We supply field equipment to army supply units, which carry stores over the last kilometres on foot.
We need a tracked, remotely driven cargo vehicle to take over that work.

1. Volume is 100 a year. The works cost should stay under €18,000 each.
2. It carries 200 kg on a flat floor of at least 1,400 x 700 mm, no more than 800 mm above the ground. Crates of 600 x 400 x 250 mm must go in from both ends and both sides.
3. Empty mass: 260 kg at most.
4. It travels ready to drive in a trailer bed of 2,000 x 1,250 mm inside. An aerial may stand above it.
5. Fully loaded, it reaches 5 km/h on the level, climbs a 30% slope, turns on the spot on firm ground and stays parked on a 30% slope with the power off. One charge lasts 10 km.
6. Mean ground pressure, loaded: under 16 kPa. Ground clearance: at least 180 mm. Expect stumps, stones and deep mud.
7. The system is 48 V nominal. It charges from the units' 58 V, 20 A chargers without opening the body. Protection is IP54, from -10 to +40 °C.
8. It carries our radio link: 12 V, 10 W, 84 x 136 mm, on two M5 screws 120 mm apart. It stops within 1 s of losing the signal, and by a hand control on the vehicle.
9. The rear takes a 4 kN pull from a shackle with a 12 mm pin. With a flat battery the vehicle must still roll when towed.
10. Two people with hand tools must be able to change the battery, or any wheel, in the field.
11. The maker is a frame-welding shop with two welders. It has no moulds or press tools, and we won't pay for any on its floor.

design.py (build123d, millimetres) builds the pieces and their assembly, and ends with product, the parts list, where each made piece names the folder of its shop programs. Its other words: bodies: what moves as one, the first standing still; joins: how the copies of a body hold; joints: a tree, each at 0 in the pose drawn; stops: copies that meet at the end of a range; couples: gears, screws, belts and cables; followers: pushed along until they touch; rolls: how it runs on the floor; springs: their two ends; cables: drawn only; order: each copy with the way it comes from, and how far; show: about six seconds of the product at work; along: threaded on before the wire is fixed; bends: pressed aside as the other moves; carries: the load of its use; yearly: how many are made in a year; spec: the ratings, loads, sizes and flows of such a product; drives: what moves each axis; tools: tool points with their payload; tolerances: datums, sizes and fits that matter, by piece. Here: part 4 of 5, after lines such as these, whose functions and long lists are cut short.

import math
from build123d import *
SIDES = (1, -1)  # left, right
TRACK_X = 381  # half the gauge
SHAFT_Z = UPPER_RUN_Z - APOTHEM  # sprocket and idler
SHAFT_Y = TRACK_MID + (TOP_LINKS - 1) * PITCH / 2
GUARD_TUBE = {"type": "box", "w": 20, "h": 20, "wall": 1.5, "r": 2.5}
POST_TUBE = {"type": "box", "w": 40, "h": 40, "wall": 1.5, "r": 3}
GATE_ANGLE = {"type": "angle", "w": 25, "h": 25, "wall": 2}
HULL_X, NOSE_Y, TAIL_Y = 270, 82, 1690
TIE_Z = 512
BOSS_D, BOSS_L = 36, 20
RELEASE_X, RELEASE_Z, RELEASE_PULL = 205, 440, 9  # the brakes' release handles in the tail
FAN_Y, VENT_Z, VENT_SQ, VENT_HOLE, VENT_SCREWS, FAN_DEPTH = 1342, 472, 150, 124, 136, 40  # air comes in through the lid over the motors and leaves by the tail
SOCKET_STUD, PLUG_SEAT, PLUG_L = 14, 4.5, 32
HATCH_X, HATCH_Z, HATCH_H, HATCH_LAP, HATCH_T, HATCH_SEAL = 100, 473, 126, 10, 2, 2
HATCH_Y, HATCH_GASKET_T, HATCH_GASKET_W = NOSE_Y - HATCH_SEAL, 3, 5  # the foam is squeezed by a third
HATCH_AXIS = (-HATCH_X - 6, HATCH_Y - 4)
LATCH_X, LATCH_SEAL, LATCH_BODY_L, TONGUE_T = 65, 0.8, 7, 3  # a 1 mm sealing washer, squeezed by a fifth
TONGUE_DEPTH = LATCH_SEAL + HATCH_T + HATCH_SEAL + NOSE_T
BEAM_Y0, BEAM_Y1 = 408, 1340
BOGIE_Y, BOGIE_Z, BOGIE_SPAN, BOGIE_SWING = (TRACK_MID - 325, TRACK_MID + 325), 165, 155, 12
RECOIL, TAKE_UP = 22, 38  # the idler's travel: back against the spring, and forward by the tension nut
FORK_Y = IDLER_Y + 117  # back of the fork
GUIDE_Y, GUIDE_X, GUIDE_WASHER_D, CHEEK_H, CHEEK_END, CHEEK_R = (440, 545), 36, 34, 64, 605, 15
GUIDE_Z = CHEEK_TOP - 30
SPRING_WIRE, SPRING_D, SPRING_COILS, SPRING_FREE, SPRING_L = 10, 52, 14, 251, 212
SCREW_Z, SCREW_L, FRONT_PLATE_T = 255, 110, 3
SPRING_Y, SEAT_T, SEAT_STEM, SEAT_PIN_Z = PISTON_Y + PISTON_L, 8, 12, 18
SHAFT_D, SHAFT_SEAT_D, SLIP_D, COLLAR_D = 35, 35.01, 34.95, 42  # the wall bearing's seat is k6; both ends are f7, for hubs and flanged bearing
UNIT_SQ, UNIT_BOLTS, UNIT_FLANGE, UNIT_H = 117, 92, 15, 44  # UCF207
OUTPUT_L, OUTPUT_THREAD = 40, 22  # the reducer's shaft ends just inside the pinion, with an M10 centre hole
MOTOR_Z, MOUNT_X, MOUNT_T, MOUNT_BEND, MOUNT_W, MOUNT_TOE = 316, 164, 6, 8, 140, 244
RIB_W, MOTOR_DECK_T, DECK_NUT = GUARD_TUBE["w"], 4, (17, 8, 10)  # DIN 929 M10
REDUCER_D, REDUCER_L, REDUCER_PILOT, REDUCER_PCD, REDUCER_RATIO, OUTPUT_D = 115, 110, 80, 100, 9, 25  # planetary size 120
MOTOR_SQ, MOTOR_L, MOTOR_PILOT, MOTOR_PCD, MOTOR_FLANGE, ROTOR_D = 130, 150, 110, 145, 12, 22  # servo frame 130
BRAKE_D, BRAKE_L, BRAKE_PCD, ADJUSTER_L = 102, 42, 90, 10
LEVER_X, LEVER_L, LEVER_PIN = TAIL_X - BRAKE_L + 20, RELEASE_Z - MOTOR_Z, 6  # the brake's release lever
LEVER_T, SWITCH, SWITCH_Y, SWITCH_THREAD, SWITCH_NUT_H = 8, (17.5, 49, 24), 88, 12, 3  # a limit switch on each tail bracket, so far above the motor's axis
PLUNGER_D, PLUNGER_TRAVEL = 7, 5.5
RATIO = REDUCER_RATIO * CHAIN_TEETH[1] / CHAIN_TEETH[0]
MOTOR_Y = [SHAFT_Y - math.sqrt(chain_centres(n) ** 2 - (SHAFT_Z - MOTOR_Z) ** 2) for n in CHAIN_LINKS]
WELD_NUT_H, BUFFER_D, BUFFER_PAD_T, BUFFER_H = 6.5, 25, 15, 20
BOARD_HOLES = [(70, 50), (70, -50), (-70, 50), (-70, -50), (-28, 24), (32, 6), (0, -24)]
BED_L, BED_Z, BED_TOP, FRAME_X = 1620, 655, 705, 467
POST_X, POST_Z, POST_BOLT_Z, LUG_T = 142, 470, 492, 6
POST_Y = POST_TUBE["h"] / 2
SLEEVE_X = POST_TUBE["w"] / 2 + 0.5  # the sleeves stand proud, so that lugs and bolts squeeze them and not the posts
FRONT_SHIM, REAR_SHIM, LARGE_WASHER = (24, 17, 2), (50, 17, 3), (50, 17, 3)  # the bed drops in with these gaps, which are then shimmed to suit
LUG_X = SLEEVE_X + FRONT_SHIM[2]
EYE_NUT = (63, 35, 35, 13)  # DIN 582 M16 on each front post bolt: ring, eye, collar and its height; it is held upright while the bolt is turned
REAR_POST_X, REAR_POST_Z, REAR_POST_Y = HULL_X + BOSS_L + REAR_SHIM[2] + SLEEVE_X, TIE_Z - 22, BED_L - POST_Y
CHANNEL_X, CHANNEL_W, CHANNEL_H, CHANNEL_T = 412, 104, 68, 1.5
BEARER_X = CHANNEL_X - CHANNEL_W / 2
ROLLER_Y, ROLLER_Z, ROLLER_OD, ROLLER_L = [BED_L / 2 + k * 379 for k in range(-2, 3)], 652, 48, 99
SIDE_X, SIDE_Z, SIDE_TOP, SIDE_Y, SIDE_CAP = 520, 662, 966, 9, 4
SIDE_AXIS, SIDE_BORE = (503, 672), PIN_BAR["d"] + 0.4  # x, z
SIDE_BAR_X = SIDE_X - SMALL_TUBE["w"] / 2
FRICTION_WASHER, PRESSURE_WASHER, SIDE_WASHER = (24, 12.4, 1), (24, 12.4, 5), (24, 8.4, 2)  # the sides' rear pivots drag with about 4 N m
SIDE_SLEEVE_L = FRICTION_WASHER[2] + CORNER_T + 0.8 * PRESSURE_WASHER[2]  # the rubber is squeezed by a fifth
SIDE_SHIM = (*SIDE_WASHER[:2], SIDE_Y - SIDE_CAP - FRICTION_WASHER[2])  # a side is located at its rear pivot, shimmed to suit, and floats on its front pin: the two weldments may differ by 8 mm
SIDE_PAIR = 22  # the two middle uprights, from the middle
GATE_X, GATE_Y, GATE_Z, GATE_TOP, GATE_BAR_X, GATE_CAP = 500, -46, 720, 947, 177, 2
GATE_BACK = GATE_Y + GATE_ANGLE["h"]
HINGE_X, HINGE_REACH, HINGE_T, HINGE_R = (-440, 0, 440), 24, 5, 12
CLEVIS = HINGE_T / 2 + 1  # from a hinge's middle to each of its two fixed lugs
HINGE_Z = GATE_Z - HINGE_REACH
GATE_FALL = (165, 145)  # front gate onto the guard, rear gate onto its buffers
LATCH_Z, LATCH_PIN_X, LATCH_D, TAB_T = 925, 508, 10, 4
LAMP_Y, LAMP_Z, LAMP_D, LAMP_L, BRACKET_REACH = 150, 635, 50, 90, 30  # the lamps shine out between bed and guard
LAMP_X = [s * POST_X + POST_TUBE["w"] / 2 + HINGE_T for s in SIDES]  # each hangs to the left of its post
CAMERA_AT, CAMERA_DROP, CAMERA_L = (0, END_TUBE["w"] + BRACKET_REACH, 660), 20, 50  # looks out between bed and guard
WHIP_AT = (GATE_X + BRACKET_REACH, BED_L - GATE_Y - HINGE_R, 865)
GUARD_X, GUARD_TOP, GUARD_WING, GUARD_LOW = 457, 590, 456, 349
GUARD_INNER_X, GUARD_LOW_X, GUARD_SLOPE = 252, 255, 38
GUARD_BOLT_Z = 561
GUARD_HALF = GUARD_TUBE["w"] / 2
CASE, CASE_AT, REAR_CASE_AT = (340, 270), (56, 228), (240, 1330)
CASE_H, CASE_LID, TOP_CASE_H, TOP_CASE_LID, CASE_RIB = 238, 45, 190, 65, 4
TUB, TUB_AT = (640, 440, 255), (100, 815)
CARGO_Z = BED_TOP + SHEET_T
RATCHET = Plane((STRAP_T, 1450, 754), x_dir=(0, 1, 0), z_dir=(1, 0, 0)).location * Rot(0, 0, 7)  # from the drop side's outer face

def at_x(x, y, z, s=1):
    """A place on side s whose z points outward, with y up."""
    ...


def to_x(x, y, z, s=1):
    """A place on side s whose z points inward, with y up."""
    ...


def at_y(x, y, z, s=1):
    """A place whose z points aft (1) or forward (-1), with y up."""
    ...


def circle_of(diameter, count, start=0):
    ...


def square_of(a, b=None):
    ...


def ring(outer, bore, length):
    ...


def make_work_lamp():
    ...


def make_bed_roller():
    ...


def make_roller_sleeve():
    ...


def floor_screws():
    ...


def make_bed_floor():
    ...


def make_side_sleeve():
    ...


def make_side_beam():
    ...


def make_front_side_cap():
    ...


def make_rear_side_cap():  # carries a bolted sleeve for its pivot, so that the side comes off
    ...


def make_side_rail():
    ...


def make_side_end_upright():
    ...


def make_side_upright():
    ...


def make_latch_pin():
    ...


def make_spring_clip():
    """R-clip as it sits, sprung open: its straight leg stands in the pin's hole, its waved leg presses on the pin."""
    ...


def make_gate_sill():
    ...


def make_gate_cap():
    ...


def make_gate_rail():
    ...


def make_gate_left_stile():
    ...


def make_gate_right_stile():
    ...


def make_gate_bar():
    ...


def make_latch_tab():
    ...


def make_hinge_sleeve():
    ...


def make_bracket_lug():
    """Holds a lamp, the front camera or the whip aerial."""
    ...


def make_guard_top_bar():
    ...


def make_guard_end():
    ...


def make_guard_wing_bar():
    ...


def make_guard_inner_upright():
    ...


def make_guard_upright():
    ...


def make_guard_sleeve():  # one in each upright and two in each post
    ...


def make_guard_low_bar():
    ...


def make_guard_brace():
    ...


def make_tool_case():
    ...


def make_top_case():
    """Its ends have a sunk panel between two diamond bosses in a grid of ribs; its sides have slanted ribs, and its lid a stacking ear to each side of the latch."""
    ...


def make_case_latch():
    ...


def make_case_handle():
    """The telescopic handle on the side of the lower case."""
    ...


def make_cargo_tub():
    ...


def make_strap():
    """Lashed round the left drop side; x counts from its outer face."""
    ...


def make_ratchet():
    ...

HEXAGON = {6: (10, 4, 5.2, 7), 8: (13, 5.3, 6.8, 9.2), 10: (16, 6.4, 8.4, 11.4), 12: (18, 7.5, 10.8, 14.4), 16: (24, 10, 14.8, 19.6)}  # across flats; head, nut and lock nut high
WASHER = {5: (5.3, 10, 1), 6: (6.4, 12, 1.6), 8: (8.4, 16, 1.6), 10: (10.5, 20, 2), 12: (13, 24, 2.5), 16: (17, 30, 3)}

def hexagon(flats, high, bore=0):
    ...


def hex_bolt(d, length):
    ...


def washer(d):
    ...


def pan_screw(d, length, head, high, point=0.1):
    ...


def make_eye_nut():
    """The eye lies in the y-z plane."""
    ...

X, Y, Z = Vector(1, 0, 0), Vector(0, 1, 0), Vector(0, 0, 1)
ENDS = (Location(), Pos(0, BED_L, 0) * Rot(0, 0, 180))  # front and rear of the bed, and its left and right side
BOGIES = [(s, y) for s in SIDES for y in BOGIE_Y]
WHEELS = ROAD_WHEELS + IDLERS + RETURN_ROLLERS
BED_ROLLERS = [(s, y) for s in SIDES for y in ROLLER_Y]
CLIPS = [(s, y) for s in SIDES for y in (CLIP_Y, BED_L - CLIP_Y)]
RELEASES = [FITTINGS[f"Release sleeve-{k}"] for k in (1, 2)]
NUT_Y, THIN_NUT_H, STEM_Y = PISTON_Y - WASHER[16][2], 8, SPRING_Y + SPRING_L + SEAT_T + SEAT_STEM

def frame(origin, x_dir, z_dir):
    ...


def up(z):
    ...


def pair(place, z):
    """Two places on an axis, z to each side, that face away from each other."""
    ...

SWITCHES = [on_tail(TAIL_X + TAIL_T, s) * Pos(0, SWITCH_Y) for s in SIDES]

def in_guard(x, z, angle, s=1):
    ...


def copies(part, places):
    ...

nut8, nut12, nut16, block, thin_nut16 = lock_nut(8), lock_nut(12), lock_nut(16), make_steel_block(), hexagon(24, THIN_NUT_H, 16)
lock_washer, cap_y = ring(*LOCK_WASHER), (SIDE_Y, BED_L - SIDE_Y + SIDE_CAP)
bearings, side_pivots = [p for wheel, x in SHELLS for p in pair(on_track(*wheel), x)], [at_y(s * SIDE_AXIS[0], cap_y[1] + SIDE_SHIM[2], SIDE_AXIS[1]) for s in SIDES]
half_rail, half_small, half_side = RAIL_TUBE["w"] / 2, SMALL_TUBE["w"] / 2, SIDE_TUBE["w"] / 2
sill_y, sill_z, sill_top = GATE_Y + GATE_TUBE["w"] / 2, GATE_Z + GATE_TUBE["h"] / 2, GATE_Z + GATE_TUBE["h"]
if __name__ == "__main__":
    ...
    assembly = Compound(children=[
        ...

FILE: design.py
        *copies(make_hinge_sleeve(), [e * at_x(x - CLEVIS, -HINGE_REACH, HINGE_Z) for e in ENDS for x in HINGE_X]),  # Hinge sleeve
        *copies(hex_bolt(8, 30), [e * to_x(x - CLEVIS - HINGE_T, -HINGE_REACH, HINGE_Z) for e in ENDS for x in HINGE_X]),  # Hinge bolt
        *copies(nut8, [e * at_x(x + CLEVIS + HINGE_T, -HINGE_REACH, HINGE_Z) for e in ENDS for x in HINGE_X]),  # Hinge nut
        *copies(make_bracket_lug(), [frame((x - HINGE_T, LAMP_Y, LAMP_Z + BRACKET_REACH), -Y, X) for x in LAMP_X] + [frame((GATE_X, WHIP_AT[1], WHIP_AT[2] - HINGE_T), -Y, Z), Pos(CAMERA_AT) * Pos(0, -BRACKET_REACH)]),  # Bracket lug
        *copies(make_work_lamp(), [at_x(x, LAMP_Y, LAMP_Z) for x in LAMP_X]),  # Work lamp
        *copies(hex_bolt(8, 16), [to_x(x - HINGE_T, LAMP_Y, LAMP_Z) for x in LAMP_X]),  # Lamp bolt with thread lock
        *copies(make_bed_roller(), [at_x(CHANNEL_X, y, ROLLER_Z, s) for s, y in BED_ROLLERS]),  # Bed roller
        *copies(make_roller_sleeve(), [at_x(BEARER_X + CHANNEL_T, y, ROLLER_Z, s) for s, y in BED_ROLLERS]),  # Roller sleeve
        *copies(hex_bolt(8, 120), [at_x(BEARER_X + CHANNEL_W, y, ROLLER_Z, s) for s, y in BED_ROLLERS]),  # Bed roller bolt
        *copies(nut8, [to_x(BEARER_X, y, ROLLER_Z, s) for s, y in BED_ROLLERS]),  # Bed roller nut
        up(BED_TOP) * make_bed_floor(),  # Bed floor-1
        *copies(pan_screw(4.8, 13, 9.1, 4, 3.8), [Pos(x, y, CARGO_Z) for x, y in floor_screws()]),  # Floor screw
        *copies(ring(*FRONT_SHIM), [p for s in SIDES for p in pair(at_x(POST_X, POST_Y, POST_BOLT_Z, s), SLEEVE_X)]),  # Front shim
        *copies(hex_bolt(16, 70), [to_x(POST_X - LUG_X - LUG_T, POST_Y, POST_BOLT_Z, s) for s in SIDES]),  # Front post bolt
        *copies(make_eye_nut(), [at_x(POST_X + LUG_X + LUG_T, POST_Y, POST_BOLT_Z, s) for s in SIDES]),  # Front eye nut with thread lock
        *copies(ring(*REAR_SHIM), [at_x(HULL_X + BOSS_L, REAR_POST_Y, TIE_Z, s) for s in SIDES]),  # Rear shim
        *copies(ring(*LARGE_WASHER), [at_x(REAR_POST_X + SLEEVE_X, REAR_POST_Y, TIE_Z, s) for s in SIDES]),  # Post washer
        *copies(hex_bolt(16, 65), [at_x(REAR_POST_X + SLEEVE_X + LARGE_WASHER[2], REAR_POST_Y, TIE_Z, s) for s in SIDES]),  # Rear post bolt with thread lock

        *copies(make_side_beam(), [e * at_y(SIDE_X - half_side, SIDE_Y, SIDE_Z + half_side) for e in ENDS]),  # Side beam
        *copies(make_front_side_cap(), [e * at_y(SIDE_AXIS[0], y, SIDE_AXIS[1], -1) for e, y in zip(ENDS, cap_y)]),  # Front side cap
        *copies(make_rear_side_cap(), [e * at_y(SIDE_AXIS[0], y, SIDE_AXIS[1], -1) for e, y in zip(ENDS, reversed(cap_y))]),  # Rear side cap
        *copies(hexagon(14, WELD_NUT_H, 8), [at_y(s * SIDE_AXIS[0], BED_L - SIDE_Y, SIDE_AXIS[1], -1) for s in SIDES]),  # Weld nut
        *copies(ring(*SIDE_SHIM), [p * up(-SIDE_SHIM[2]) for p in side_pivots]),  # Side shim
        *copies(make_side_sleeve(), side_pivots),  # Side sleeve
        *copies(ring(*FRICTION_WASHER), side_pivots),  # Friction washer
        *copies(ring(*PRESSURE_WASHER), [p * up(SIDE_SLEEVE_L - PRESSURE_WASHER[2]) for p in side_pivots]),  # Pressure washer
        *copies(ring(*SIDE_WASHER), [p * up(SIDE_SLEEVE_L) for p in side_pivots]),  # Side washer
        *copies(hex_bolt(8, 30), [p * up(SIDE_SLEEVE_L + SIDE_WASHER[2]) for p in side_pivots]),  # Side bolt with thread lock
        *copies(make_side_rail(), [e * frame((SIDE_BAR_X, SIDE_Y + half_small, SIDE_TOP - half_small), -Z, Y) for e in ENDS]),  # Side rail
        *copies(make_side_end_upright(), [e * frame((SIDE_BAR_X, BED_L / 2 - s * (BED_L / 2 - SIDE_Y - half_small), SIDE_Z + 2 * half_side), Y * s, Z) for e in ENDS for s in SIDES]),  # Side end upright
        *copies(make_side_upright(), [e * Pos(SIDE_BAR_X, BED_L / 2 + s * SIDE_PAIR, SIDE_Z + 2 * half_side) for e in ENDS for s in SIDES]),  # Side upright
        *copies(make_latch_pin(), [e * at_y(LATCH_PIN_X, y, LATCH_Z, way) for e in ENDS for y, way in ((SIDE_Y, -1), (BED_L - SIDE_Y, 1))]),  # Latch pin
        *copies(make_spring_clip(), [at_y(s * LATCH_PIN_X, y, LATCH_Z, -s) for s, y in CLIPS]),  # Spring clip
        *copies(make_gate_sill(), [e * at_x(GATE_CAP - GATE_X, sill_y, sill_z) for e in ENDS]),  # Gate sill
        *copies(make_gate_cap(), [e * at_x(GATE_X - GATE_CAP, sill_y, sill_z, s) for e in ENDS for s in SIDES]),  # Gate cap
        *copies(make_gate_rail(), [e * frame((-GATE_X, GATE_Y, GATE_TOP), -Z, X) for e in ENDS]),  # Gate rail

        *copies(make_gate_left_stile(), [e * frame((GATE_X, GATE_Y, GATE_TOP), -X, -Z) for e in ENDS]),  # Gate left stile
        *copies(make_gate_right_stile(), [e * Pos(-GATE_X, GATE_Y, sill_top) for e in ENDS]),  # Gate right stile
        *copies(make_gate_bar(), [e * p for e in ENDS for p in (Pos(GATE_BAR_X, GATE_Y, sill_top), frame((-GATE_BAR_X, GATE_Y, GATE_TOP - GATE_ANGLE["w"]), -X, -Z))]),  # Gate bar
        *copies(make_latch_tab(), [e * at_y(s * LATCH_PIN_X, GATE_BACK + (TAB_T if s > 0 else 0), LATCH_Z, -s) for e in ENDS for s in SIDES]),  # Latch tab

        in_guard(-GUARD_X, GUARD_TOP, 0) * make_guard_top_bar(),  # Guard top bar-1
        in_guard(-GUARD_LOW_X, GUARD_LOW, 0) * make_guard_low_bar(),  # Guard low bar-1
        *copies(make_guard_upright(), [in_guard(POST_X, GUARD_LOW + GUARD_HALF, 90, s) for s in SIDES]),  # Guard upright
        *copies(make_guard_inner_upright(), [in_guard(GUARD_INNER_X, GUARD_WING + GUARD_HALF, 90, s) for s in SIDES]),  # Guard inner upright
        *copies(make_guard_end(), [in_guard(GUARD_X, GUARD_WING, 90, s) for s in SIDES]),  # Guard end
        *copies(make_guard_wing_bar(), [in_guard(POST_X + GUARD_HALF, GUARD_WING, 0, s) for s in SIDES]),  # Guard wing bar
        *copies(make_guard_brace(), [in_guard(GUARD_LOW_X, GUARD_LOW, GUARD_SLOPE, s) for s in SIDES]),  # Guard brace
        *copies(make_guard_sleeve(), [at_y(s * POST_X, k * GUARD_TUBE["h"], GUARD_BOLT_Z) for k in (-1, 0, 1) for s in SIDES]),  # Guard sleeve
        *copies(washer(8), [at_y(s * POST_X, y, GUARD_BOLT_Z, way) for y, way in ((-2 * GUARD_HALF, -1), (POST_TUBE["h"], 1)) for s in SIDES]),  # Guard washer
        *copies(hex_bolt(8, 80), [at_y(s * POST_X, -2 * GUARD_HALF - WASHER[8][2], GUARD_BOLT_Z, -1) for s in SIDES]),  # Guard bolt
        *copies(nut8, [at_y(s * POST_X, POST_TUBE["h"] + WASHER[8][2], GUARD_BOLT_Z) for s in SIDES]),  # Guard nut

        *copies(make_tool_case(), [Pos(x, y, CARGO_Z) for x, y in (CASE_AT, REAR_CASE_AT)]),  # Tool case
        Pos(*CASE_AT, CARGO_Z + CASE_H) * make_top_case(),  # Top case-1
        *copies(make_case_latch(), [at_y(CASE_AT[0], CASE_AT[1] - CASE[1] / 2, CARGO_Z + z, -1) for z in (CASE_H + 5, CASE_H + TOP_CASE_H - 30)] + [at_x(x + CASE[0] / 2, y + aft, CARGO_Z + z) for (x, y), aft, z in ((CASE_AT, 35, CASE_H + TOP_CASE_H - TOP_CASE_LID - 8), (REAR_CASE_AT, -65, CASE_H - CASE_LID))]),  # Case latch
        Pos(CASE_AT[0] + CASE[0] / 2 + 12, CASE_AT[1] + CASE[1] / 2 - 30, CARGO_Z) * make_case_handle(),  # Case handle-1
        Pos(*TUB_AT, CARGO_Z) * make_cargo_tub(),  # Cargo tub-1
        Pos(SIDE_X, 0, 0) * make_strap(),  # Strap-1
        Pos(SIDE_X, 0, 0) * RATCHET * make_ratchet(),  # Strap ratchet-1
    ])


# ================================================================ the product

GREEN, GREY, ZINC = "#3f6b4a paint", "#55575c paint", "zinc steel"
S235, S355, C45, ALUMINIUM = "mild steel S235", "structural steel S355", "steel C45", "aluminium 5052-H32"


def made(material, finish, *names):
    return {name: {"folder": name.lower().replace(" ", "_"), "material": material, "finish": finish} for name in names}


def standard(size, *names):
    return {name: {"bought": size} for name in names}


def plated(size, *names):
    return {name: {"bought": size, "finish": "zinc flake steel"} for name in names}


def unit(name, material, finish, grams, *threads, **more):
    return {"bought": name, "material": material, "finish": finish, "grams": grams, **({"threads": list(threads)} if threads else {}), **more}


def thread(male, d, pitch, start, end):
    point = lambda p: list(p) if isinstance(p, tuple) else [0, 0, p]
    return {"male": male, "d": d, "pitch": pitch, "from": point(start), "to": point(end)}


def panel_unit(name, finish, grams, length=12):
    return unit(name, "PA6-GF30", finish, grams, thread(True, 22, 1.5, 0, -length))


MOTOR = "brushless motor 48 V 2 kW 3000 rpm 6.4 N m, with Hall encoder and winding thermistor"
REDUCER = "planetary reducer size 120, 9:1"
BRAKE = "spring-applied brake 8 N m, 12 V 20 W, with hand release"
FLANGED = "flanged ball bearing unit UCF207"
WHEEL_BEARING, SHAFT_BEARING = "sealed ball bearing 6004-2RS", "sealed ball bearing 6207-2RS"
RELEASE = "twist-lock T-handle for a pull cable, with gaiter, IP65"
LIMIT_SWITCH = "plunger limit switch M12, normally closed with positive opening, 10 A at 12 V DC, 0.4 mm to open and 5.5 mm of travel, with lead"
TOOL_CASE = "stacking tool case"
VENT_THREADS = [thread(False, 5, 0.8, (x, y, 0), (x, y, 10)) for x, y in square_of(VENT_SCREWS)]
PIECES = {
    **made(S235, GREEN, "Hull belly", "Hull rim", "Lid boss", "Rear tie", "Floor rib", "Motor deck", "Tail deck", "Buffer pad", "Clamp post", "Switch panel", "Aerial mast", "Aerial arm", "Steel block",
           "Battery tray", "Hatch", "Beam cap", "Motor bracket", "Tail bracket", "Battery clamp", "End member", "Roller channel", "Corner post", "Middle post", "Top rail", "Top bar",
           "Corner plate", "Side pin", "Hinge lug", "Gate lug", "Post sleeve", "Bracket lug", "Side beam", "Front side cap", "Rear side cap", "Side rail", "Side end upright", "Side upright", "Latch pin",
           "Gate sill", "Gate cap", "Gate rail", "Gate left stile", "Gate right stile", "Gate bar", "Latch tab"),
    **made(S355, GREEN, "Hull nose", "Hull side", "Keel rib", "Bulkhead", "Bearing pad", "Roller bracket", "Stub axle", "Cross tube", "Threaded boss", "Tow lug", "Post lug", "Track beam", "Beam doubler",
           "Beam front plate", "Seat pin", "Bogie hanger", "Pivot boss", "Bump bar", "Bogie plate", "Idler fork", "Fork rib", "Fork cheek", "Front post", "Rear post", "Rear sleeve", "Bed stringer", "Bed bearer"),
    **made(S355, ZINC, "End cap"),
    **made("spring steel", "black paint", "Recoil spring"),
    **made(S235, GREY, "Guard top bar", "Guard low bar", "Guard upright", "Guard inner upright", "Guard end", "Guard wing bar", "Guard brace", "Guard sleeve"),
    **made(S235, ZINC, "Axle spacer", "Guide sleeve", "End washer", "Roller washer", "Roller sleeve", "Hinge sleeve", "Side sleeve", "Mud ring"),
    **made(C45, ZINC, "Pivot pin", "Wheel axle", "Drive shaft", "Sprocket hub"),
    **made("wear steel 450 HB", "#35332f paint", "Track sprocket"),
    **made("phosphor bronze", "phosphor bronze", "Pivot bush"),
    **made("PA6", "#8d8a85 plastic", "Road wheel"),
    **made("PA6", "#3a3936 plastic", "Idler", "Return roller"),
    **made("PA6", "#b9b0a2 plastic", "Bed roller"),
    **made(ALUMINIUM, GREEN, "Lid"),
    **made(ALUMINIUM, "#1d2b22 paint", "Bed floor"),
    **made(ALUMINIUM, "aluminium", "Heat spreader", "Electronics tray"),
    **made("aluminium 6061-T6", "aluminium", "Seal carrier", "Spring piston", "Spring seat", "Bearing shell", "Bearing spacer", "Shaft spacer"),
    **made("foam", "black rubber", "Lid gasket", "Hatch gasket", "Clamp strip"),  # soft closed-cell EPDM sponge, 35 to 65 kPa at a quarter's squeeze
    **made("rubber NBR", "black rubber", "Carrier gasket", "Battery mat"),
    **made("FR4", "green plastic", "Vehicle board"),
    **made(S355, GREEN, "Fork bridge"),
    **plated("ISO4017 M16x110", "Tension screw"), **plated("ISO4017 M16x70", "Front post bolt"), **plated("ISO4017 M16x65", "Rear post bolt with thread lock"),
    **plated("ISO4017 M12x100", "Guide bolt"), **plated("ISO4017 M12x40", "Bulkhead bearing bolt"), **plated("ISO4017 M12x25", "Shaft end bolt with thread lock"),
    **plated("ISO4017 M10x20", "Reducer bolt with thread lock", "Pinion bolt with thread lock"), **plated("ISO4017 M10x25", "Foot bolt"), **plated("ISO4017 M10x16", "Lid bolt", "Clamp bolt"),
    **plated("ISO4017 M8x120", "Bed roller bolt"), **plated("ISO4017 M8x80", "Guard bolt"), **plated("ISO4017 M8x30", "Hinge bolt", "Side bolt with thread lock"),
    **plated("ISO4017 M8x20", "Sprocket bolt with thread lock"), **plated("ISO4017 M8x16", "Lamp bolt with thread lock"), **plated("ISO4017 M8x10", "Tray bolt with thread lock"),
    **plated("ISO4762 M10x180", "Tie bolt"), **plated("ISO4762 M8x25", "Motor screw with thread lock"), **plated("ISO4762 M6x30", "Carrier screw with thread lock"), **plated("ISO4762 M5x55", "Brake screw with thread lock"), **plated("ISO4762 M5x10", "Unit screw with thread lock", "Latch screw with thread lock", "Vent screw with nylon patch"),
    **standard("ISO4026 M6x8", "Bearing set screw"), **standard("ISO4026 M6x10", "Hub set screw with thread lock"), **plated("ISO7380 M6x25", "Controller screw"), **plated("ISO7380 M6x12", "Side screw"), **standard("ISO7045 M3x6", "Board screw with thread lock"), **standard("TAPPING 4.8x13", "Floor screw"),
    **standard("ISO7040 M16", "Pivot nut", "Axle nut"), **standard("ISO7040 M12", "Roller nut", "Guide nut", "Bulkhead nut"),
    **standard("ISO7040 M10", "Tie nut"), **standard("ISO7040 M8", "Hinge nut", "Bed roller nut", "Guard nut"), **standard("ISO7040 M6", "Controller nut", "Side nut"),
    **standard("ISO4032 M16", "Tension nut"), **standard("ISO4035 M16", "Tension lock nut"), **standard("ISO4035 M16x1.5", "Socket nut"), **standard("ISO4035 M8", "Aerial nut"), **standard("ISO4035 M6", "Adjuster nut"),
    **standard("ISO7089 M16", "Tension washer"), **standard("ISO7089 M12", "Bearing washer"), **standard("ISO7089 M10", "Tie washer"), **standard("ISO7089 M8", "Guard washer"), **standard("ISO7089 M5", "Latch washer"),
    **standard("CLINCH M5", "Clinch nut"), **standard("STANDOFF M3x10", "Standoff"),
    "Bearing inner ring": unit(WHEEL_BEARING, "bearing steel 100Cr6", "steel", 24),
    "Bearing outer ring": unit(WHEEL_BEARING, "bearing steel 100Cr6", "steel", 45),
    "Wall bearing inner ring": unit(SHAFT_BEARING, "bearing steel 100Cr6", "steel", 100),
    "Wall bearing outer ring": unit(SHAFT_BEARING, "bearing steel 100Cr6", "steel", 190),
    "Post washer": unit("large washer ISO 7093 M16", "steel", ZINC, 41),
    "Side washer": unit("large washer ISO 7093 M8", "steel", ZINC, 6),
    "Side shim": unit("large washers ISO 7093 M8, stacked to suit from 0 to 8 mm", "steel", ZINC, 12),
    "Front shim": unit("shim washers DIN 988 17 x 24, stacked to suit from 0 to 4 mm", "steel", ZINC, 3.5),
    "Rear shim": unit("shim washers 17 x 50, stacked to suit from 0 to 6 mm", "steel", ZINC, 41),
    "Friction washer": unit("fibre washer 12 x 24 x 1", "phenolic laminate", "#6b3a2a plastic", 0.5),
    "Pressure washer": unit("rubber washer 12 x 24 x 5, 60 Shore A", "rubber EPDM", "black rubber", 2),
    "Grease nipple": unit("grease nipple DIN 71412 A M6x1", "steel", ZINC, 3, thread(True, 6, 1, 0, -5.5)),
    "Pivot seal": unit("grease seal G 25x32x4", "rubber NBR", "black rubber", 2),
    "Drain valve": unit("one-way drain grommet for a 16 mm hole", "rubber EPDM", "black rubber", 2),
    "Gate buffer": unit("rubber buffer 25 x 20, M8 stud", "rubber NR", "black rubber", 22, thread(True, 8, 1.25, 0, -10)),
    "Weld nut": unit("weld nut DIN 929 M8", "steel", GREEN, 6, thread(False, 8, 1.25, 0, WELD_NUT_H)),
    "Deck nut": unit("weld nut DIN 929 M10", "steel", GREEN, 10, thread(False, 10, 1.5, 0, DECK_NUT[1])),
    "Lock washer": unit("wedge-lock washer M10, 21 wide", "steel", "zinc flake steel", 4),
    "Large bonded seal": unit("bonded seal M16, steel ring with NBR lip", "steel", ZINC, 2),
    "Small bonded seal": unit("bonded seal M6, steel ring with NBR lip", "steel", ZINC, 0.4),
    "Lid eye bolt": unit("eye bolt DIN 580 M10", "steel", ZINC, 110, thread(True, 10, 1.5, 0, -17)),
    "Front eye nut with thread lock": unit("eye nut DIN 582 M16", "steel", ZINC, 240, thread(False, 16, 2, 0, EYE_NUT[3])),
    "Hatch hinge knuckle": unit("weld-on lift-off hinge 40 mm, pin half", "steel", GREEN, 13),
    "Hatch hinge leaf": unit("weld-on lift-off hinge 40 mm, socket half", "steel", GREEN, 11),
    "Latch body": unit("quarter-turn wing latch with detent", "zinc", ZINC, 10, thread(True, 16, 1, 0, -LATCH_BODY_L)),
    "Latch wing": unit("quarter-turn wing latch with detent", "zinc", ZINC, 14, thread(False, 5, 0.8, 0.3 - TONGUE_DEPTH - TONGUE_T, 8 - TONGUE_DEPTH)),
    "Latch tongue": unit("cam 35 mm for a quarter-turn latch, with lead-in", "steel", ZINC, 15),
    "Latch nut": unit("thin nut M16x1", "steel", ZINC, 5, thread(False, 16, 1, 0, 4)),
    "Latch seal": unit("sealing washer 16 x 22 x 1", "rubber EPDM", "black rubber", 0.2),
    "Spring clip": unit("spring cotter DIN 11024, 3.5 mm", "spring steel", ZINC, 18, flexible=True),
    "Steel track": unit("steel track, made to order by a chain maker: roller chain C212A, 93 links of 38.1 mm pitch with one cranked link, and channel shoes 180 wide with hemmed ribs, "
                        "pressed from boron steel, hardened to 450 HB (yield 1100 MPa) and welded to its attachments", "wear steel 450 HB", "#3d3632 paint", 18400),
    "Flanged bearing housing": unit(FLANGED, "cast iron", "#2c4f7c paint", 1150),
    "Flanged bearing insert": unit(FLANGED, "bearing steel 100Cr6", "steel", 300, thread(False, 6, 1, (0, SHAFT_D / 2, UNIT_H - 5), (0, 25, UNIT_H - 5))),
    "Shaft seal": unit("shaft seal DIN 3760 AS 45x75x8", "rubber NBR", "black rubber", 35),
    "Key": unit("parallel key DIN 6885 A 10x8x32", C45, "steel", 19),
    "Circlip": unit("circlip DIN 471 35 x 1.5", "spring steel", "blackened steel", 4, flexible=True),
    "Pinion washer": unit("large washer ISO 7093 M10", "steel", ZINC, 12),
    "Chain wheel": unit("sprocket 10B-1, 28 teeth, bore 35, hardened", C45, "blackened steel", 1440, thread(False, 6, 1, (0, 21, 12), (0, 32, 12))),
    "Chain pinion": unit("sprocket 10B-1, 14 teeth, bore 25, hardened", C45, "blackened steel", 480, thread(False, 6, 1, (0, 16, 12), (0, 26, 12))),
    "Left drive chain": unit("roller chain 10B-1, 44 links", "steel", "blackened steel", 650),
    "Right drive chain": unit("roller chain 10B-1, 64 links", "steel", "blackened steel", 950),
    "Reducer housing": unit(REDUCER, "aluminium", "aluminium", 3900, *(thread(False, 10, 1.5, (x, y, 0), (x, y, -18)) for x, y in circle_of(REDUCER_PCD, 4, 45)),
                            *(thread(False, 8, 1.25, (x, y, -REDUCER_L), (x, y, 16 - REDUCER_L)) for x, y in circle_of(MOTOR_PCD, 4, 45))),
    "Reducer output": unit(REDUCER, "steel", "steel", 1200, thread(False, 10, 1.5, OUTPUT_L, OUTPUT_L - OUTPUT_THREAD)),
    "Reducer input": unit(REDUCER, "steel", "steel", 450),
    "Motor stator": unit(MOTOR, "aluminium", "black paint", 5100, *(thread(False, 5, 0.8, (x, y, -MOTOR_L), (x, y, 12 - MOTOR_L)) for x, y in circle_of(BRAKE_PCD, 3, 30))),
    "Motor rotor": unit(MOTOR, "steel", "steel", 2000),
    "Brake body": unit(BRAKE, "steel", ZINC, 1170),
    "Brake lever": unit(BRAKE, "steel", ZINC, 80),
    "Cable adjuster": unit("cable adjuster M6", "steel", ZINC, 7, thread(True, 6, 1, 0, -10)),
    "Release sleeve": unit(RELEASE, "aluminium", "aluminium", 45, thread(True, 22, 1.5, 0, -12)),
    "Release handle": unit(RELEASE, "PA6-GF30", "#e0b018 plastic", 35),
    "Release switch": unit(LIMIT_SWITCH, "PBT-GF30", "black plastic", 50, thread(True, 12, 1, 0, -SWITCH_THREAD)),
    "Release plunger": unit(LIMIT_SWITCH, "stainless steel 303", "stainless steel", 7),
    "Switch nut": unit("thin nut M12x1", "brass", "nickel", 3, thread(False, 12, 1, 0, SWITCH_NUT_H)),
    "Brake disc": unit(BRAKE, "steel", "blackened steel", 150),
    "Battery": unit("LiFePO4 battery 51.2 V 60 Ah, with 160 A protection board, thermistor and built-in 200 W heater that the charger feeds first in frost", "steel", "#23466e paint", 26300),
    "Motor controller": unit("brushless motor controller 48 V 80 A, 100 A phase peak, CAN, with precharge", "aluminium", "aluminium", 1000),
    "Tray buffer": unit("rubber buffer 25 x 20, M8 stud and M8 thread", "rubber NR", "black rubber", 28, thread(True, 8, 1.25, 0, -10), thread(False, 8, 1.25, BUFFER_H, BUFFER_H - 10)),
    "Main fuse": unit("fuse 150 A 58 V in its holder", "PA6-GF30", "black plastic", 120),
    "Contactor": unit("contactor 200 A, coil 12 V 6 W", "PA6-GF30", "black plastic", 430),
    "Fuse block": unit("fuse block 58 V, 2 x 80 A", "PA6-GF30", "#b3261e plastic", 180),
    "Negative busbar": unit("busbar 250 A, 5 studs", "PA6-GF30", "black plastic", 150),
    "Converter": unit("DC converter 48 V to 12 V 10 A, short-circuit proof", "aluminium", "aluminium", 300),
    "Radio": unit("radio and video link 12 V 10 W, with a port for a fibre module", "aluminium", "#30343a paint", 320),
    "Front camera": unit("bullet camera 12 V 1 W, M8 stud, IP67", "aluminium", "black paint", 70, thread(True, 8, 1.25, 0, -13)),
    "Rear camera": panel_unit("panel camera 12 V 1 W, IP67", "black plastic", 40),
    "Data socket": unit("capped data socket for the push-pull elbow plug of a fibre module or a wired pendant, IP67", "brass", "nickel", 55, thread(True, 22, 1.5, 0, -12)),
    "Lid socket": unit("bulkhead socket M16, IP67", "brass", "nickel", 30, thread(True, 16, 1.5, 0, -SOCKET_STUD), thread(True, 12, 1, 3, PLUG_SEAT + 8)),
    "Cable plug": unit("keyed cable plug with screw ring and strain relief, IP67", "PA6-GF30", "black plastic", 18, thread(False, 12, 1, 0, 8)),
    "Stop button": panel_unit("emergency stop button 22 mm, latching, 10 A, IP67", "#c0281e plastic", 60),
    "Isolator": panel_unit("battery isolator switch 48 V 200 A, IP67", "#c0281e plastic", 150),
    "Charge socket": panel_unit("charge socket 58 V 20 A for a push-pull elbow plug, which opens its 10 A break contact; touch-safe, IP67 with plug or cap", "black plastic", 40),
    "Charge fuse": panel_unit("fuse 25 A 10 x 38, 250 V DC, in its panel holder", "black plastic", 40),
    "Converter fuse": panel_unit("fuse 10 A 10 x 38, 250 V DC, in its panel holder", "black plastic", 40),
    "Cooling fan": unit("roof filter fan 12 V 15 W, 150 m3/h, with hood and gasket, IP54", "PC-ABS", "black plastic", 700, *VENT_THREADS),
    "Vent filter": unit("louvred outlet vent with filter mat and gasket, IP54", "PC-ABS", "black plastic", 200, *VENT_THREADS),
    "Breather": panel_unit("hooded breather vent M22, IP67", "#a5a5ad plastic", 60),
    "Panel seal": unit("sealing washer 22 x 28 x 2", "rubber EPDM", "black rubber", 1),
    "Panel nut": unit("lock nut M22x1.5", "PA6-GF30", "black plastic", 4, thread(False, 22, 1.5, 0, 6)),
    "Stub aerial": unit("stub aerial, M8 stud", "TPE", "black plastic", 25, thread(True, 8, 1.25, 0, -33)),
    "Elbow aerial": unit("elbow aerial, M8 stud", "TPE", "black plastic", 30, thread(True, 8, 1.25, 0, -33)),
    "Whip aerial": unit("whip aerial 400 mm, M8 stud", "stainless steel 304", "stainless steel", 90, thread(True, 8, 1.25, 0, -13)),
    "Work lamp": unit("LED work lamp 12 V 10 W, IP67", "aluminium", "#151a26 paint", 220, thread(False, 8, 1.25, 0, 14)),
    "Tool case": unit(TOOL_CASE, "PP", "#24262b plastic", 1800, prop=True),
    "Top case": unit(TOOL_CASE, "PP", "#24262b plastic", 1500, prop=True),
    "Case latch": unit(TOOL_CASE, "PA6", "#e0141e plastic", 25, prop=True),
    "Case handle": unit(TOOL_CASE, "aluminium", "#4a4c52 paint", 300, prop=True),
    "Cargo tub": unit("plastic tub 50 l", "HDPE", "#24262b plastic", 1300, prop=True),
    "Strap": unit("lashing webbing 50 mm", "fabric", "#f56a0c plastic", 120),
    "Strap ratchet": unit("lashing ratchet 50 mm", "steel", "#c9bf8f paint", 450),
}


def of(name, *numbers):
    return [f"{name}-{k}" for k in numbers or (1,)]


def lot(name, count, k=0):
    """The k-th set of so many copies."""
    return of(name, *range(k * count + 1, (k + 1) * count + 1))


def joined(how, host, *others):
    return [[host, copy, how] for group in others for copy in group]


def hinge(name, on, at, axis=(1, 0, 0), **more):
    return {"name": name, "type": "hinge", "on": on, "moves": name, "at": list(at), "axis": list(axis), **more}


def put(copies, *moves):
    """Fits the copies; the moves lead from their place outward."""
    if len(moves) != 1:
        return {"put": copies, **({"path": [[round(v, 2) for v in m] for m in moves]} if moves else {})}
    way = Vector(moves[0])
    return {"put": copies, "from": [round(v, 4) for v in way.normalized()], "travel": round(way.length, 1)}


def built(name, steps, *moves):
    """A group that is built aside and then fitted."""
    return [{"group": name, "steps": steps}, put([f"@{name}"], *moves)]


HANDS = [(k, s, hand) for k, (s, hand) in enumerate(zip(SIDES, ("left", "right")))]
WALLS = lot("Hull side", 2)
GATES = [(k, s, end) for k, (s, end) in enumerate(zip(SIDES, ("front", "rear")))]
WHEEL_NAMES = [f"road wheel {k + 1}" for k in range(8)] + ["left idler", "right idler"] + [f"return roller {k + 1}" for k in range(4)]
WHEEL_COPIES = lot("Road wheel", 8) + lot("Idler", 2) + lot("Return roller", 4)
ON_AXLE = lambda j: [*lot("Wheel axle", 1, j), *lot("Bearing inner ring", 2, j), *lot("Axle spacer", 2, j), *lot("Axle nut", 2, j)]
HATCH_SWING, CLIP_LIFT, LEVER_RATIO = 85, 45, math.degrees(1 / LEVER_L)
TENSION_TURNS, LOCK_TURNS = 360 * TAKE_UP / 2, 360 * (NUT_Y - HEXAGON[16][2] - 2 * THIN_NUT_H - FORK_Y) / 2
CLIPS_OUT = {f"clip {j + 1}": CLIP_LIFT for j in range(4)}

BODIES = {"frame": of("Hull belly"), "hatch": [*of("Hatch"), *lot("Hatch hinge leaf", 2), *of("Latch body"), *of("Latch seal"), *of("Latch nut")],
          "hatch latch": [*of("Latch wing"), *of("Latch tongue"), *of("Latch washer"), *of("Latch screw with thread lock")]}
JOINTS = [hinge("hatch", "frame", (*HATCH_AXIS, HATCH_Z), (0, 0, -1), range=[0, HATCH_SWING], after={"hatch latch": 90}, lifts_off=True),
          hinge("hatch latch", "hatch", (LATCH_X, HATCH_Y, HATCH_Z), (0, 1, 0), range=[0, 90], holds_by=["Latch wing-1", "Latch body-1"])]
STOPS, COUPLES, FOLLOWERS, DRIVES, SPRINGS = [], [], [], [], []
for k, s, hand in HANDS:
    track, pinion, rotor, fork, nut, lock, piston = (f"{hand} {part}" for part in ("track", "pinion", "rotor", "fork", "tension nut", "lock nut", "piston"))
    lever, release, plunger = (f"{hand} {part}" for part in ("brake lever", "release", "plunger"))
    BODIES[track] = [*(c for name, count in (("Drive shaft", 1), ("Key", 2), ("Shaft spacer", 1), ("Chain wheel", 1), ("Circlip", 1), ("Sprocket hub", 1), ("Track sprocket", 1), ("Sprocket bolt with thread lock", 6), ("Shaft end bolt with thread lock", 1),
                                             ("Flanged bearing insert", 1), ("Bearing set screw", 1), ("Wall bearing inner ring", 1)) for c in lot(name, count, k)), *of("Hub set screw with thread lock", 2 * k + 1), *lot("End cap", 1, k)]
    BODIES[pinion] = [*(f"{name}-{k + 1}" for name in ("Reducer output", "Chain pinion", "Pinion washer", "Pinion bolt with thread lock")), *of("Hub set screw with thread lock", 2 * k + 2)]
    BODIES[rotor] = [*lot("Motor rotor", 1, k), *lot("Reducer input", 1, k), *lot("Brake disc", 1, k)]
    BODIES[fork] = [*lot("Idler fork", 1, k), *lot("Fork rib", 3, k), *lot("Fork cheek", 2, k), *lot("Fork bridge", 1, k), *lot("Tension screw", 1, k), *of("Tension lock nut", 2 * k + 1), *ON_AXLE(8 + k)]
    BODIES[nut], BODIES[lock], BODIES[piston] = [*lot("Tension nut", 1, k), *lot("Tension washer", 1, k)], of("Tension lock nut", 2 * k + 2), lot("Spring piston", 1, k)
    BODIES[lever], BODIES[release], BODIES[plunger] = lot("Brake lever", 1, k), lot("Release handle", 1, k), lot("Release plunger", 1, k)
    motor, line = (s * MOUNT_X, MOTOR_Y[k], MOTOR_Z), (s * TRACK_X, BEAM_Y0, SCREW_Z)
    # The track holds the fork's nut against the caged spring's piston. The nut alone sets the track: 9 mm of sag between the return rollers is 220 N, too little to tip the bogies.
    JOINTS += [hinge(track, "frame", (s * TRACK_X, SHAFT_Y, SHAFT_Z)), hinge(pinion, "frame", motor), hinge(rotor, "frame", motor),
               hinge(fork, "frame", (s * TRACK_X, GUIDE_Y[0], GUIDE_Z), (0, -1, 0), type="slide", range=[-RECOIL, TAKE_UP], holds_by="load"),
               hinge(lock, fork, line, (0, 1, 0), type="screw", pitch=2, range=[-LOCK_TURNS, 0]),
               hinge(nut, fork, line, (0, 1, 0), type="screw", pitch=2, range=[-LOCK_TURNS, TENSION_TURNS], after={lock: -LOCK_TURNS, fork: TAKE_UP}),
               hinge(piston, "frame", line, (0, -1, 0), type="slide", range=[-RECOIL, 0]),
               hinge(release, "frame", RELEASES[k].position, (0, 1, 0), type="slide", range=[0, RELEASE_PULL], holds_by=[f"Release handle-{k + 1}", f"Release sleeve-{k + 1}"]),
               hinge(lever, "frame", (-s * LEVER_X, MOTOR_Y[k], MOTOR_Z), (0, -s, 0)),
               hinge(plunger, "frame", SWITCHES[k].position, (-s, 0, 0), type="slide", range=[0, PLUNGER_TRAVEL])]
    SPRINGS += [{"copy": f"Recoil spring-{k + 1}", "from": [piston, [s * TRACK_X, SPRING_Y, SCREW_Z]], "to": ["frame", [s * TRACK_X, SPRING_Y + SPRING_L, SCREW_Z]]}]
    STOPS += [{"joint": fork, "at": end, "between": [f"Fork cheek-{2 * k + 1}", f"Guide sleeve-{2 * k + 1}"]} for end in (-RECOIL, TAKE_UP)]
    STOPS += [{"joint": piston, "at": end, "between": [f"Spring piston-{k + 1}", f"{other}-{k + 1}"]} for end, other in ((-RECOIL, "Spring seat"), (0, "Tie bolt"))]
    FOLLOWERS += [{"joint": piston, "between": [f"Spring piston-{k + 1}", f"Tension washer-{k + 1}"], "toward": 1},
                  {"joint": plunger, "between": [f"Release plunger-{k + 1}", f"Brake lever-{k + 1}"], "toward": -1}]
    COUPLES += [{"follows": pinion, "drive": track, "between": [f"Chain pinion-{k + 1}", f"Chain wheel-{k + 1}"], "belt": f"{hand.title()} drive chain-1"},
                {"follows": rotor, "drive": pinion, "ratio": REDUCER_RATIO, "between": [f"Reducer input-{k + 1}", f"Reducer output-{k + 1}"], "unit": True},
                {"follows": lever, "drive": release, "ratio": LEVER_RATIO, "cable": True}]
    DRIVES += [{"joint": track, "by": [f"Motor stator-{k + 1}", f"Motor rotor-{k + 1}"], "rated": 103, "peak": 194, "speed": 3000 * 6 / RATIO, "brake": True}]  # 6.4 and 12 N m at the motor, 90% through
for k, (s, y) in enumerate(BOGIES):
    name = f"bogie {k + 1}"
    BODIES[name] = [*lot("Bogie plate", 2, k), *lot("Pivot pin", 1, k), *lot("Grease nipple", 1, k), *lot("Pivot nut", 2, k), *ON_AXLE(2 * k), *ON_AXLE(2 * k + 1)]
    JOINTS += [hinge(name, "frame", (s * TRACK_X, y, BOGIE_Z), range=[-BOGIE_SWING, BOGIE_SWING], holds_by="load")]
    STOPS += [{"joint": name, "at": way * BOGIE_SWING, "between": [f"Bogie plate-{2 * k + 1}", f"Bump bar-{k + 1}"]} for way in SIDES]
for j, (name, copy, (s, y, z)) in enumerate(zip(WHEEL_NAMES, WHEEL_COPIES, WHEELS)):
    k, _, hand = HANDS[SIDES.index(s)]
    BODIES[name] = [copy, *lot("Bearing shell", 2, j), *lot("Bearing outer ring", 2, j)]
    JOINTS += [hinge(name, f"bogie {j // 2 + 1}" if j < 8 else f"{hand} fork" if j < 10 else "frame", (s * TRACK_X, y, z))]
    COUPLES += [{"follows": name, "drive": f"{hand} track", "between": [copy, f"Track sprocket-{k + 1}"], "belt": f"Steel track-{k + 1}"}]
for j, (s, y) in enumerate(BED_ROLLERS):
    BODIES[f"bed roller {j + 1}"] = lot("Bed roller", 1, j)
    JOINTS += [hinge(f"bed roller {j + 1}", "frame", (s * CHANNEL_X, y, ROLLER_Z))]
# The four clips pin gates and sides shut; with the clips out, each is lowered by hand until it rests. A side's rear pivot drags, so that it stays up by itself and comes down gently.
for k, s, end in GATES:
    name = f"{end} gate"
    BODIES[name] = [*(c for part, count in (("Gate sill", 1), ("Gate cap", 2), ("Gate rail", 1), ("Gate left stile", 1), ("Gate right stile", 1), ("Gate bar", 2), ("Latch tab", 2)) for c in lot(part, count, k)), *lot("Gate lug", 3, k)]
    JOINTS += [hinge(name, "frame", (0, BED_L / 2 - s * (BED_L / 2 + HINGE_REACH), HINGE_Z), (s, 0, 0), range=[0, GATE_FALL[k]], after={f"clip {k + j}": CLIP_LIFT for j in (1, 3)}, holds_by="hand")]
BODIES["rear gate"] += ["Bracket lug-3", "Whip aerial-1", "Aerial nut-3"]
STOPS += [{"joint": "rear gate", "at": GATE_FALL[1], "between": ["Gate bar-4", "Gate buffer-1"]}]
for k, s, hand in HANDS:
    name = f"{hand} side"
    BODIES[name] = [c for part, count in (("Side beam", 1), ("Front side cap", 1), ("Rear side cap", 1), ("Side rail", 1), ("Side end upright", 2), ("Side upright", 2), ("Latch pin", 2),
                                          ("Weld nut", 1), ("Side shim", 1), ("Side sleeve", 1), ("Friction washer", 1), ("Pressure washer", 1), ("Side washer", 1), ("Side bolt with thread lock", 1)) for c in lot(part, count, k)]
    JOINTS += [hinge(name, "frame", (s * SIDE_AXIS[0], BED_L / 2, SIDE_AXIS[1]), (0, s, 0), range=[0, 180], after={**CLIPS_OUT, "front gate": 90, "rear gate": 90},
                     holds_by=[f"Pressure washer-{k + 1}", f"Corner plate-{2 * k + 2}"])]
    STOPS += [{"joint": name, "at": 180, "between": [f"Side beam-{k + 1}", f"Steel block-{7 + 2 * k}"]}]
BODIES["left side"] += ["Strap-1", "Strap ratchet-1"]
BENDS = [[f"Spring clip-{j + 1}", f"Latch pin-{pin}"] for j, pin in enumerate((1, 2, 4, 3))]
for j, (s, y) in enumerate(CLIPS):
    BODIES[f"clip {j + 1}"] = lot("Spring clip", 1, j)
    JOINTS += [hinge(f"clip {j + 1}", f"{HANDS[j // 2][2]} side", (s * LATCH_PIN_X, y, LATCH_Z), (0, 0, 1), type="slide", range=[0, CLIP_LIFT], comes_out=True, holds_by=BENDS[j])]

# Welds are MAG fillets, unbroken where they seal the hull, and made before painting. Foam and mat are glued on afterwards.
JOINS = [
    *joined("weld", "Hull belly-1", of("Hull nose"), WALLS, lot("Bulkhead", 2), lot("Bearing pad", 2), lot("Floor rib", 3), lot("Keel rib", 3), of("Tow lug", 5, 6), lot("Buffer pad", 6), of("Hull rim")),
    *(join for host in ("Floor rib-3", "Cross tube-1", "Cross tube-2", "Battery tray-1") for join in joined("weld", host, lot("Keel rib", 3))), *joined("snap", "Hull belly-1", lot("Drain valve", 2)),
    *joined("weld", "Hull nose-1", WALLS, lot("Tow lug", 4), lot("Post lug", 4), of("Switch panel"), lot("Steel block", 2), lot("Hatch hinge knuckle", 2), of("Hull rim")),
    *joined("weld", "Hull rim-1", WALLS, lot("Lid boss", 12)), *joined("weld", "Floor rib-1", lot("Bulkhead", 2)),
    *joined("weld", "Aerial mast-1", lot("Steel block", 2), of("Aerial arm")),
    *joined("weld", "Hatch-1", lot("Hatch hinge leaf", 2)),
    *joined("weld", "Guard top bar-1", lot("Guard upright", 2), lot("Guard inner upright", 2), lot("Guard end", 2)),
    *joined("weld", "Guard low bar-1", lot("Guard upright", 2), lot("Guard brace", 2)),
    *joined("weld", "End member-1", lot("Roller channel", 2), lot("Front post", 2), lot("Bed stringer", 2), lot("Hinge lug", 6), of("Corner post", 1, 3), of("Corner plate", 1, 3), of("Steel block", 7, 9)),
    *joined("weld", "End member-2", lot("Roller channel", 2), lot("Rear post", 2), lot("Bed stringer", 2, 1), lot("Hinge lug", 6, 1), of("Corner post", 2, 4), of("Corner plate", 2, 4), of("Steel block", 8, 10)),

    *joined("weld", "Top bar-1", of("Corner post", 1, 3)), *joined("weld", "Top bar-2", of("Corner post", 2, 4)),
    *joined("weld", "Bed bearer-1", lot("Bed stringer", 2)), *joined("weld", "Bed bearer-4", lot("Bed stringer", 2, 1)), ["Bracket lug-3", "Gate right stile-2", "weld"], ["Bracket lug-4", "End member-1", "weld"],
    *(["Corner post-%d" % j, other, "weld"] for j in range(1, 5) for other in (f"Corner plate-{j}", f"Steel block-{j + 2}")),
    *([f"Steel block-{j + 6}", f"Corner plate-{j}", "weld"] for j in range(1, 5)),
    *(join for j in range(4) for join in (*joined("weld", f"Pivot boss-{j + 1}", lot("Bogie hanger", 2, j)), *joined("weld", f"Bump bar-{j + 1}", lot("Bogie hanger", 2, j)),
                                          *joined("press", f"Pivot boss-{j + 1}", lot("Pivot bush", 2, j)))),
    *([f"Pivot bush-{j}", f"Pivot seal-{j}", "press"] for j in range(1, 9)),
    *(join for j, copy in enumerate(WHEEL_COPIES) for join in joined("press", copy, lot("Bearing shell", 2, j))),
    *([f"Bearing shell-{j + 1}", f"Bearing outer ring-{j + 1}", "press"] for j in range(2 * len(WHEELS))),
    *([f"Roller bracket-{j + 1}", other, "weld"] for j in range(4) for other in (f"Stub axle-{j + 1}", f"Cross tube-{j % 2 + 1}")),
    ["Hatch gasket-1", "Hull nose-1", "glue"], ["Lid gasket-1", "Hull rim-1", "glue"], ["Battery mat-1", "Battery tray-1", "glue"], ["Clamp strip-1", "Battery clamp-1", "glue"],
    *joined("press", "Electronics tray-1", lot("Clinch nut", 12), lot("Standoff", len(BOARD_HOLES))),
    *joined("rests", "Bed floor-1", lot("Tool case", 2), of("Cargo tub")), ["Top case-1", "Tool case-1", "rests"], ["Strap-1", "Side rail-1", "tie"], ["Strap-1", "Strap ratchet-1", "tie"],
]
for k, s, hand in HANDS:
    one = lambda name: f"{name}-{k + 1}"
    JOINS += [*joined("weld", WALLS[k], lot("Cross tube", 2), lot("Floor rib", 3), of("Rear tie"), lot("Bearing pad", 1, k), lot("Motor deck", 1, k), lot("Threaded boss", 1, k)),
              *joined("weld", one("Motor deck"), of("Floor rib", k + 1, k + 2), lot("Deck nut", 5, k)[:3]), *joined("weld", one("Tail deck"), of("Floor rib", k + 1, k + 2), lot("Deck nut", 5, k)[3:]),
              *joined("weld", one("Track beam"), lot("Beam doubler", 2, k), lot("Beam cap", 1, k), lot("Beam front plate", 1, k), lot("Seat pin", 2, k), lot("Bogie hanger", 4, k)),
              *joined("weld", one("Cross tube"), of("Beam doubler", k + 1, k + 3), lot("Clamp post", 1, k)),
              *joined("weld", one("Idler fork"), lot("Fork cheek", 2, k), lot("Fork rib", 3, k), lot("Fork bridge", 1, k)), *joined("weld", one("Fork bridge"), lot("Fork cheek", 2, k), of("Fork rib", 3 * k + 3)),
              *joined("weld", f"Fork rib-{3 * k + 2}", lot("Fork cheek", 2, k)),
              [one("Side pin"), f"Corner plate-{2 * k + 1}", "weld"], [one("Weld nut"), one("Rear side cap"), "weld"],
              *joined("weld", one("Roller channel"), lot("Bed bearer", 4), lot("Middle post", 1, k)),
              *joined("weld", one("Top rail"), lot("Corner post", 2, k), lot("Middle post", 1, k)),
              *joined("weld", one("Side beam"), lot("Front side cap", 1, k), lot("Rear side cap", 1, k), lot("Side end upright", 2, k), lot("Side upright", 2, k)),
              *joined("weld", one("Side rail"), lot("Side end upright", 2, k), lot("Side upright", 2, k)),
              *([pin, upright, "weld"] for pin, upright in zip(lot("Latch pin", 2, k), lot("Side end upright", 2, k))),
              *joined("weld", one("Gate sill"), lot("Gate cap", 2, k), lot("Gate left stile", 1, k), lot("Gate right stile", 1, k), lot("Gate bar", 2, k), lot("Gate lug", 3, k)),
              *joined("weld", one("Gate rail"), lot("Gate left stile", 1, k), lot("Gate right stile", 1, k), lot("Gate bar", 2, k)),
              *([tab, stile, "weld"] for tab, stile in zip(lot("Latch tab", 2, k), (one("Gate left stile"), one("Gate right stile")))),
              *joined("weld", one("Guard wing bar"), *(lot(name, 1, k) for name in ("Guard upright", "Guard inner upright", "Guard end", "Guard brace"))),
              *joined("weld", one("Front post"), of("Post sleeve", k + 1), of("Guard sleeve", k + 3, k + 5), of("Bed stringer", k + 1)), *joined("weld", one("Rear post"), lot("Rear sleeve", 1, k), of("Bed stringer", k + 3)),
              [one("Bed stringer"), one("Bracket lug"), "weld"], [one("Guard upright"), one("Guard sleeve"), "weld"],
              [one("Shaft seal"), one("Seal carrier"), "press"], [one("Wall bearing outer ring"), one("Seal carrier"), "press"], [one("Wall bearing inner ring"), one("Drive shaft"), "press"]]

# ---------------------------------------------------------------- order of assembly
UP, DOWN, FORE, AFT = (lambda d: (0, 0, d)), (lambda d: (0, 0, -d)), (lambda d: (0, -d, 0)), (lambda d: (0, d, 0))
OUT = lambda s, d: (s * d, 0, 0)
LIFT = UP(400)


def bearing(j, way, s):
    """One of wheel j's two bearings: way 0 is the outer one."""
    return put([f"Bearing {part} ring-{2 * j + 1 + way}" for part in ("inner", "outer")], OUT(s * SIDES[way], 80))


def shells(j, s):
    return [put(of("Bearing shell", 2 * j + 1 + way), OUT(s * SIDES[way], 80)) for way in (0, 1)]


def wheel_on_axle(j):
    s = WHEELS[j][0]
    return [put([WHEEL_COPIES[j]]), *shells(j, s), put(lot("Wheel axle", 1, j), OUT(s, 170)), bearing(j, 0, s), bearing(j, 1, s),
            *(put(of("Axle spacer", 2 * j + 1 + way), OUT(s * SIDES[way], 70)) for way in (0, 1))]


def welded_hull():
    steps = [put(of("Hull belly")), put(of("Hull nose"), FORE(50)), put([*lot("Floor rib", 3), *lot("Buffer pad", 4)], LIFT), put([*lot("Keel rib", 3), *lot("Bulkhead", 2)], LIFT), put(of("Battery tray"), LIFT)]
    for k, s, hand in HANDS:
        steps += built(f"{hand} deck", [put(lot("Motor deck", 1, k)), put(lot("Deck nut", 5, k)[:3], DOWN(20))], LIFT)
        steps += built(f"{hand} tail deck", [put(lot("Tail deck", 1, k)), put(lot("Deck nut", 5, k)[3:], DOWN(20))], LIFT)
        steps += built(f"{hand} wall", [put(lot("Bearing pad", 1, k)), put([WALLS[k]], OUT(s, 40)), put(lot("Threaded boss", 1, k), OUT(s, 40))], OUT(s, 90))
    steps += [put(lot("Cross tube", 2), OUT(1, 760)), put([*lot("Clamp post", 2), *of("Rear tie")], LIFT),
              put(of("Switch panel"), AFT(40), LIFT), put([*lot("Tow lug", 4), *lot("Post lug", 4), *lot("Steel block", 2), *lot("Hatch hinge knuckle", 2)], FORE(100)),
              put([*of("Tow lug", 5, 6), *of("Buffer pad", 5, 6)], AFT(60)),
              *built("rim", [put(of("Hull rim")), put(lot("Lid boss", 12), DOWN(20))], UP(60)),
              *built("mast", [put(of("Aerial mast")), put(of("Aerial arm"), OUT(-1, 40))], FORE(60))]
    for k, s, hand in HANDS:
        beam = [put(lot("Track beam", 1, k)), put(lot("Beam front plate", 1, k), FORE(20)), put(lot("Beam cap", 1, k), AFT(20)), put(lot("Seat pin", 2, k), OUT(s, 70)), put(lot("Beam doubler", 2, k), OUT(-s, 20)),
                put(lot("Bogie hanger", 4, k), DOWN(20)), put([*lot("Pivot boss", 2, k), *lot("Bump bar", 2, k)], OUT(s, 160))]
        steps += built(f"{hand} beam", beam, OUT(s, 150))
        for r in (2 * k, 2 * k + 1):
            steps += built(f"roller bracket {r + 1}", [put(lot("Roller bracket", 1, r)), put(lot("Stub axle", 1, r), OUT(s, 20))], UP(300))
    return steps + [put(lot("Drain valve", 2), DOWN(20)), put(lot("Gate buffer", 2), AFT(20))]
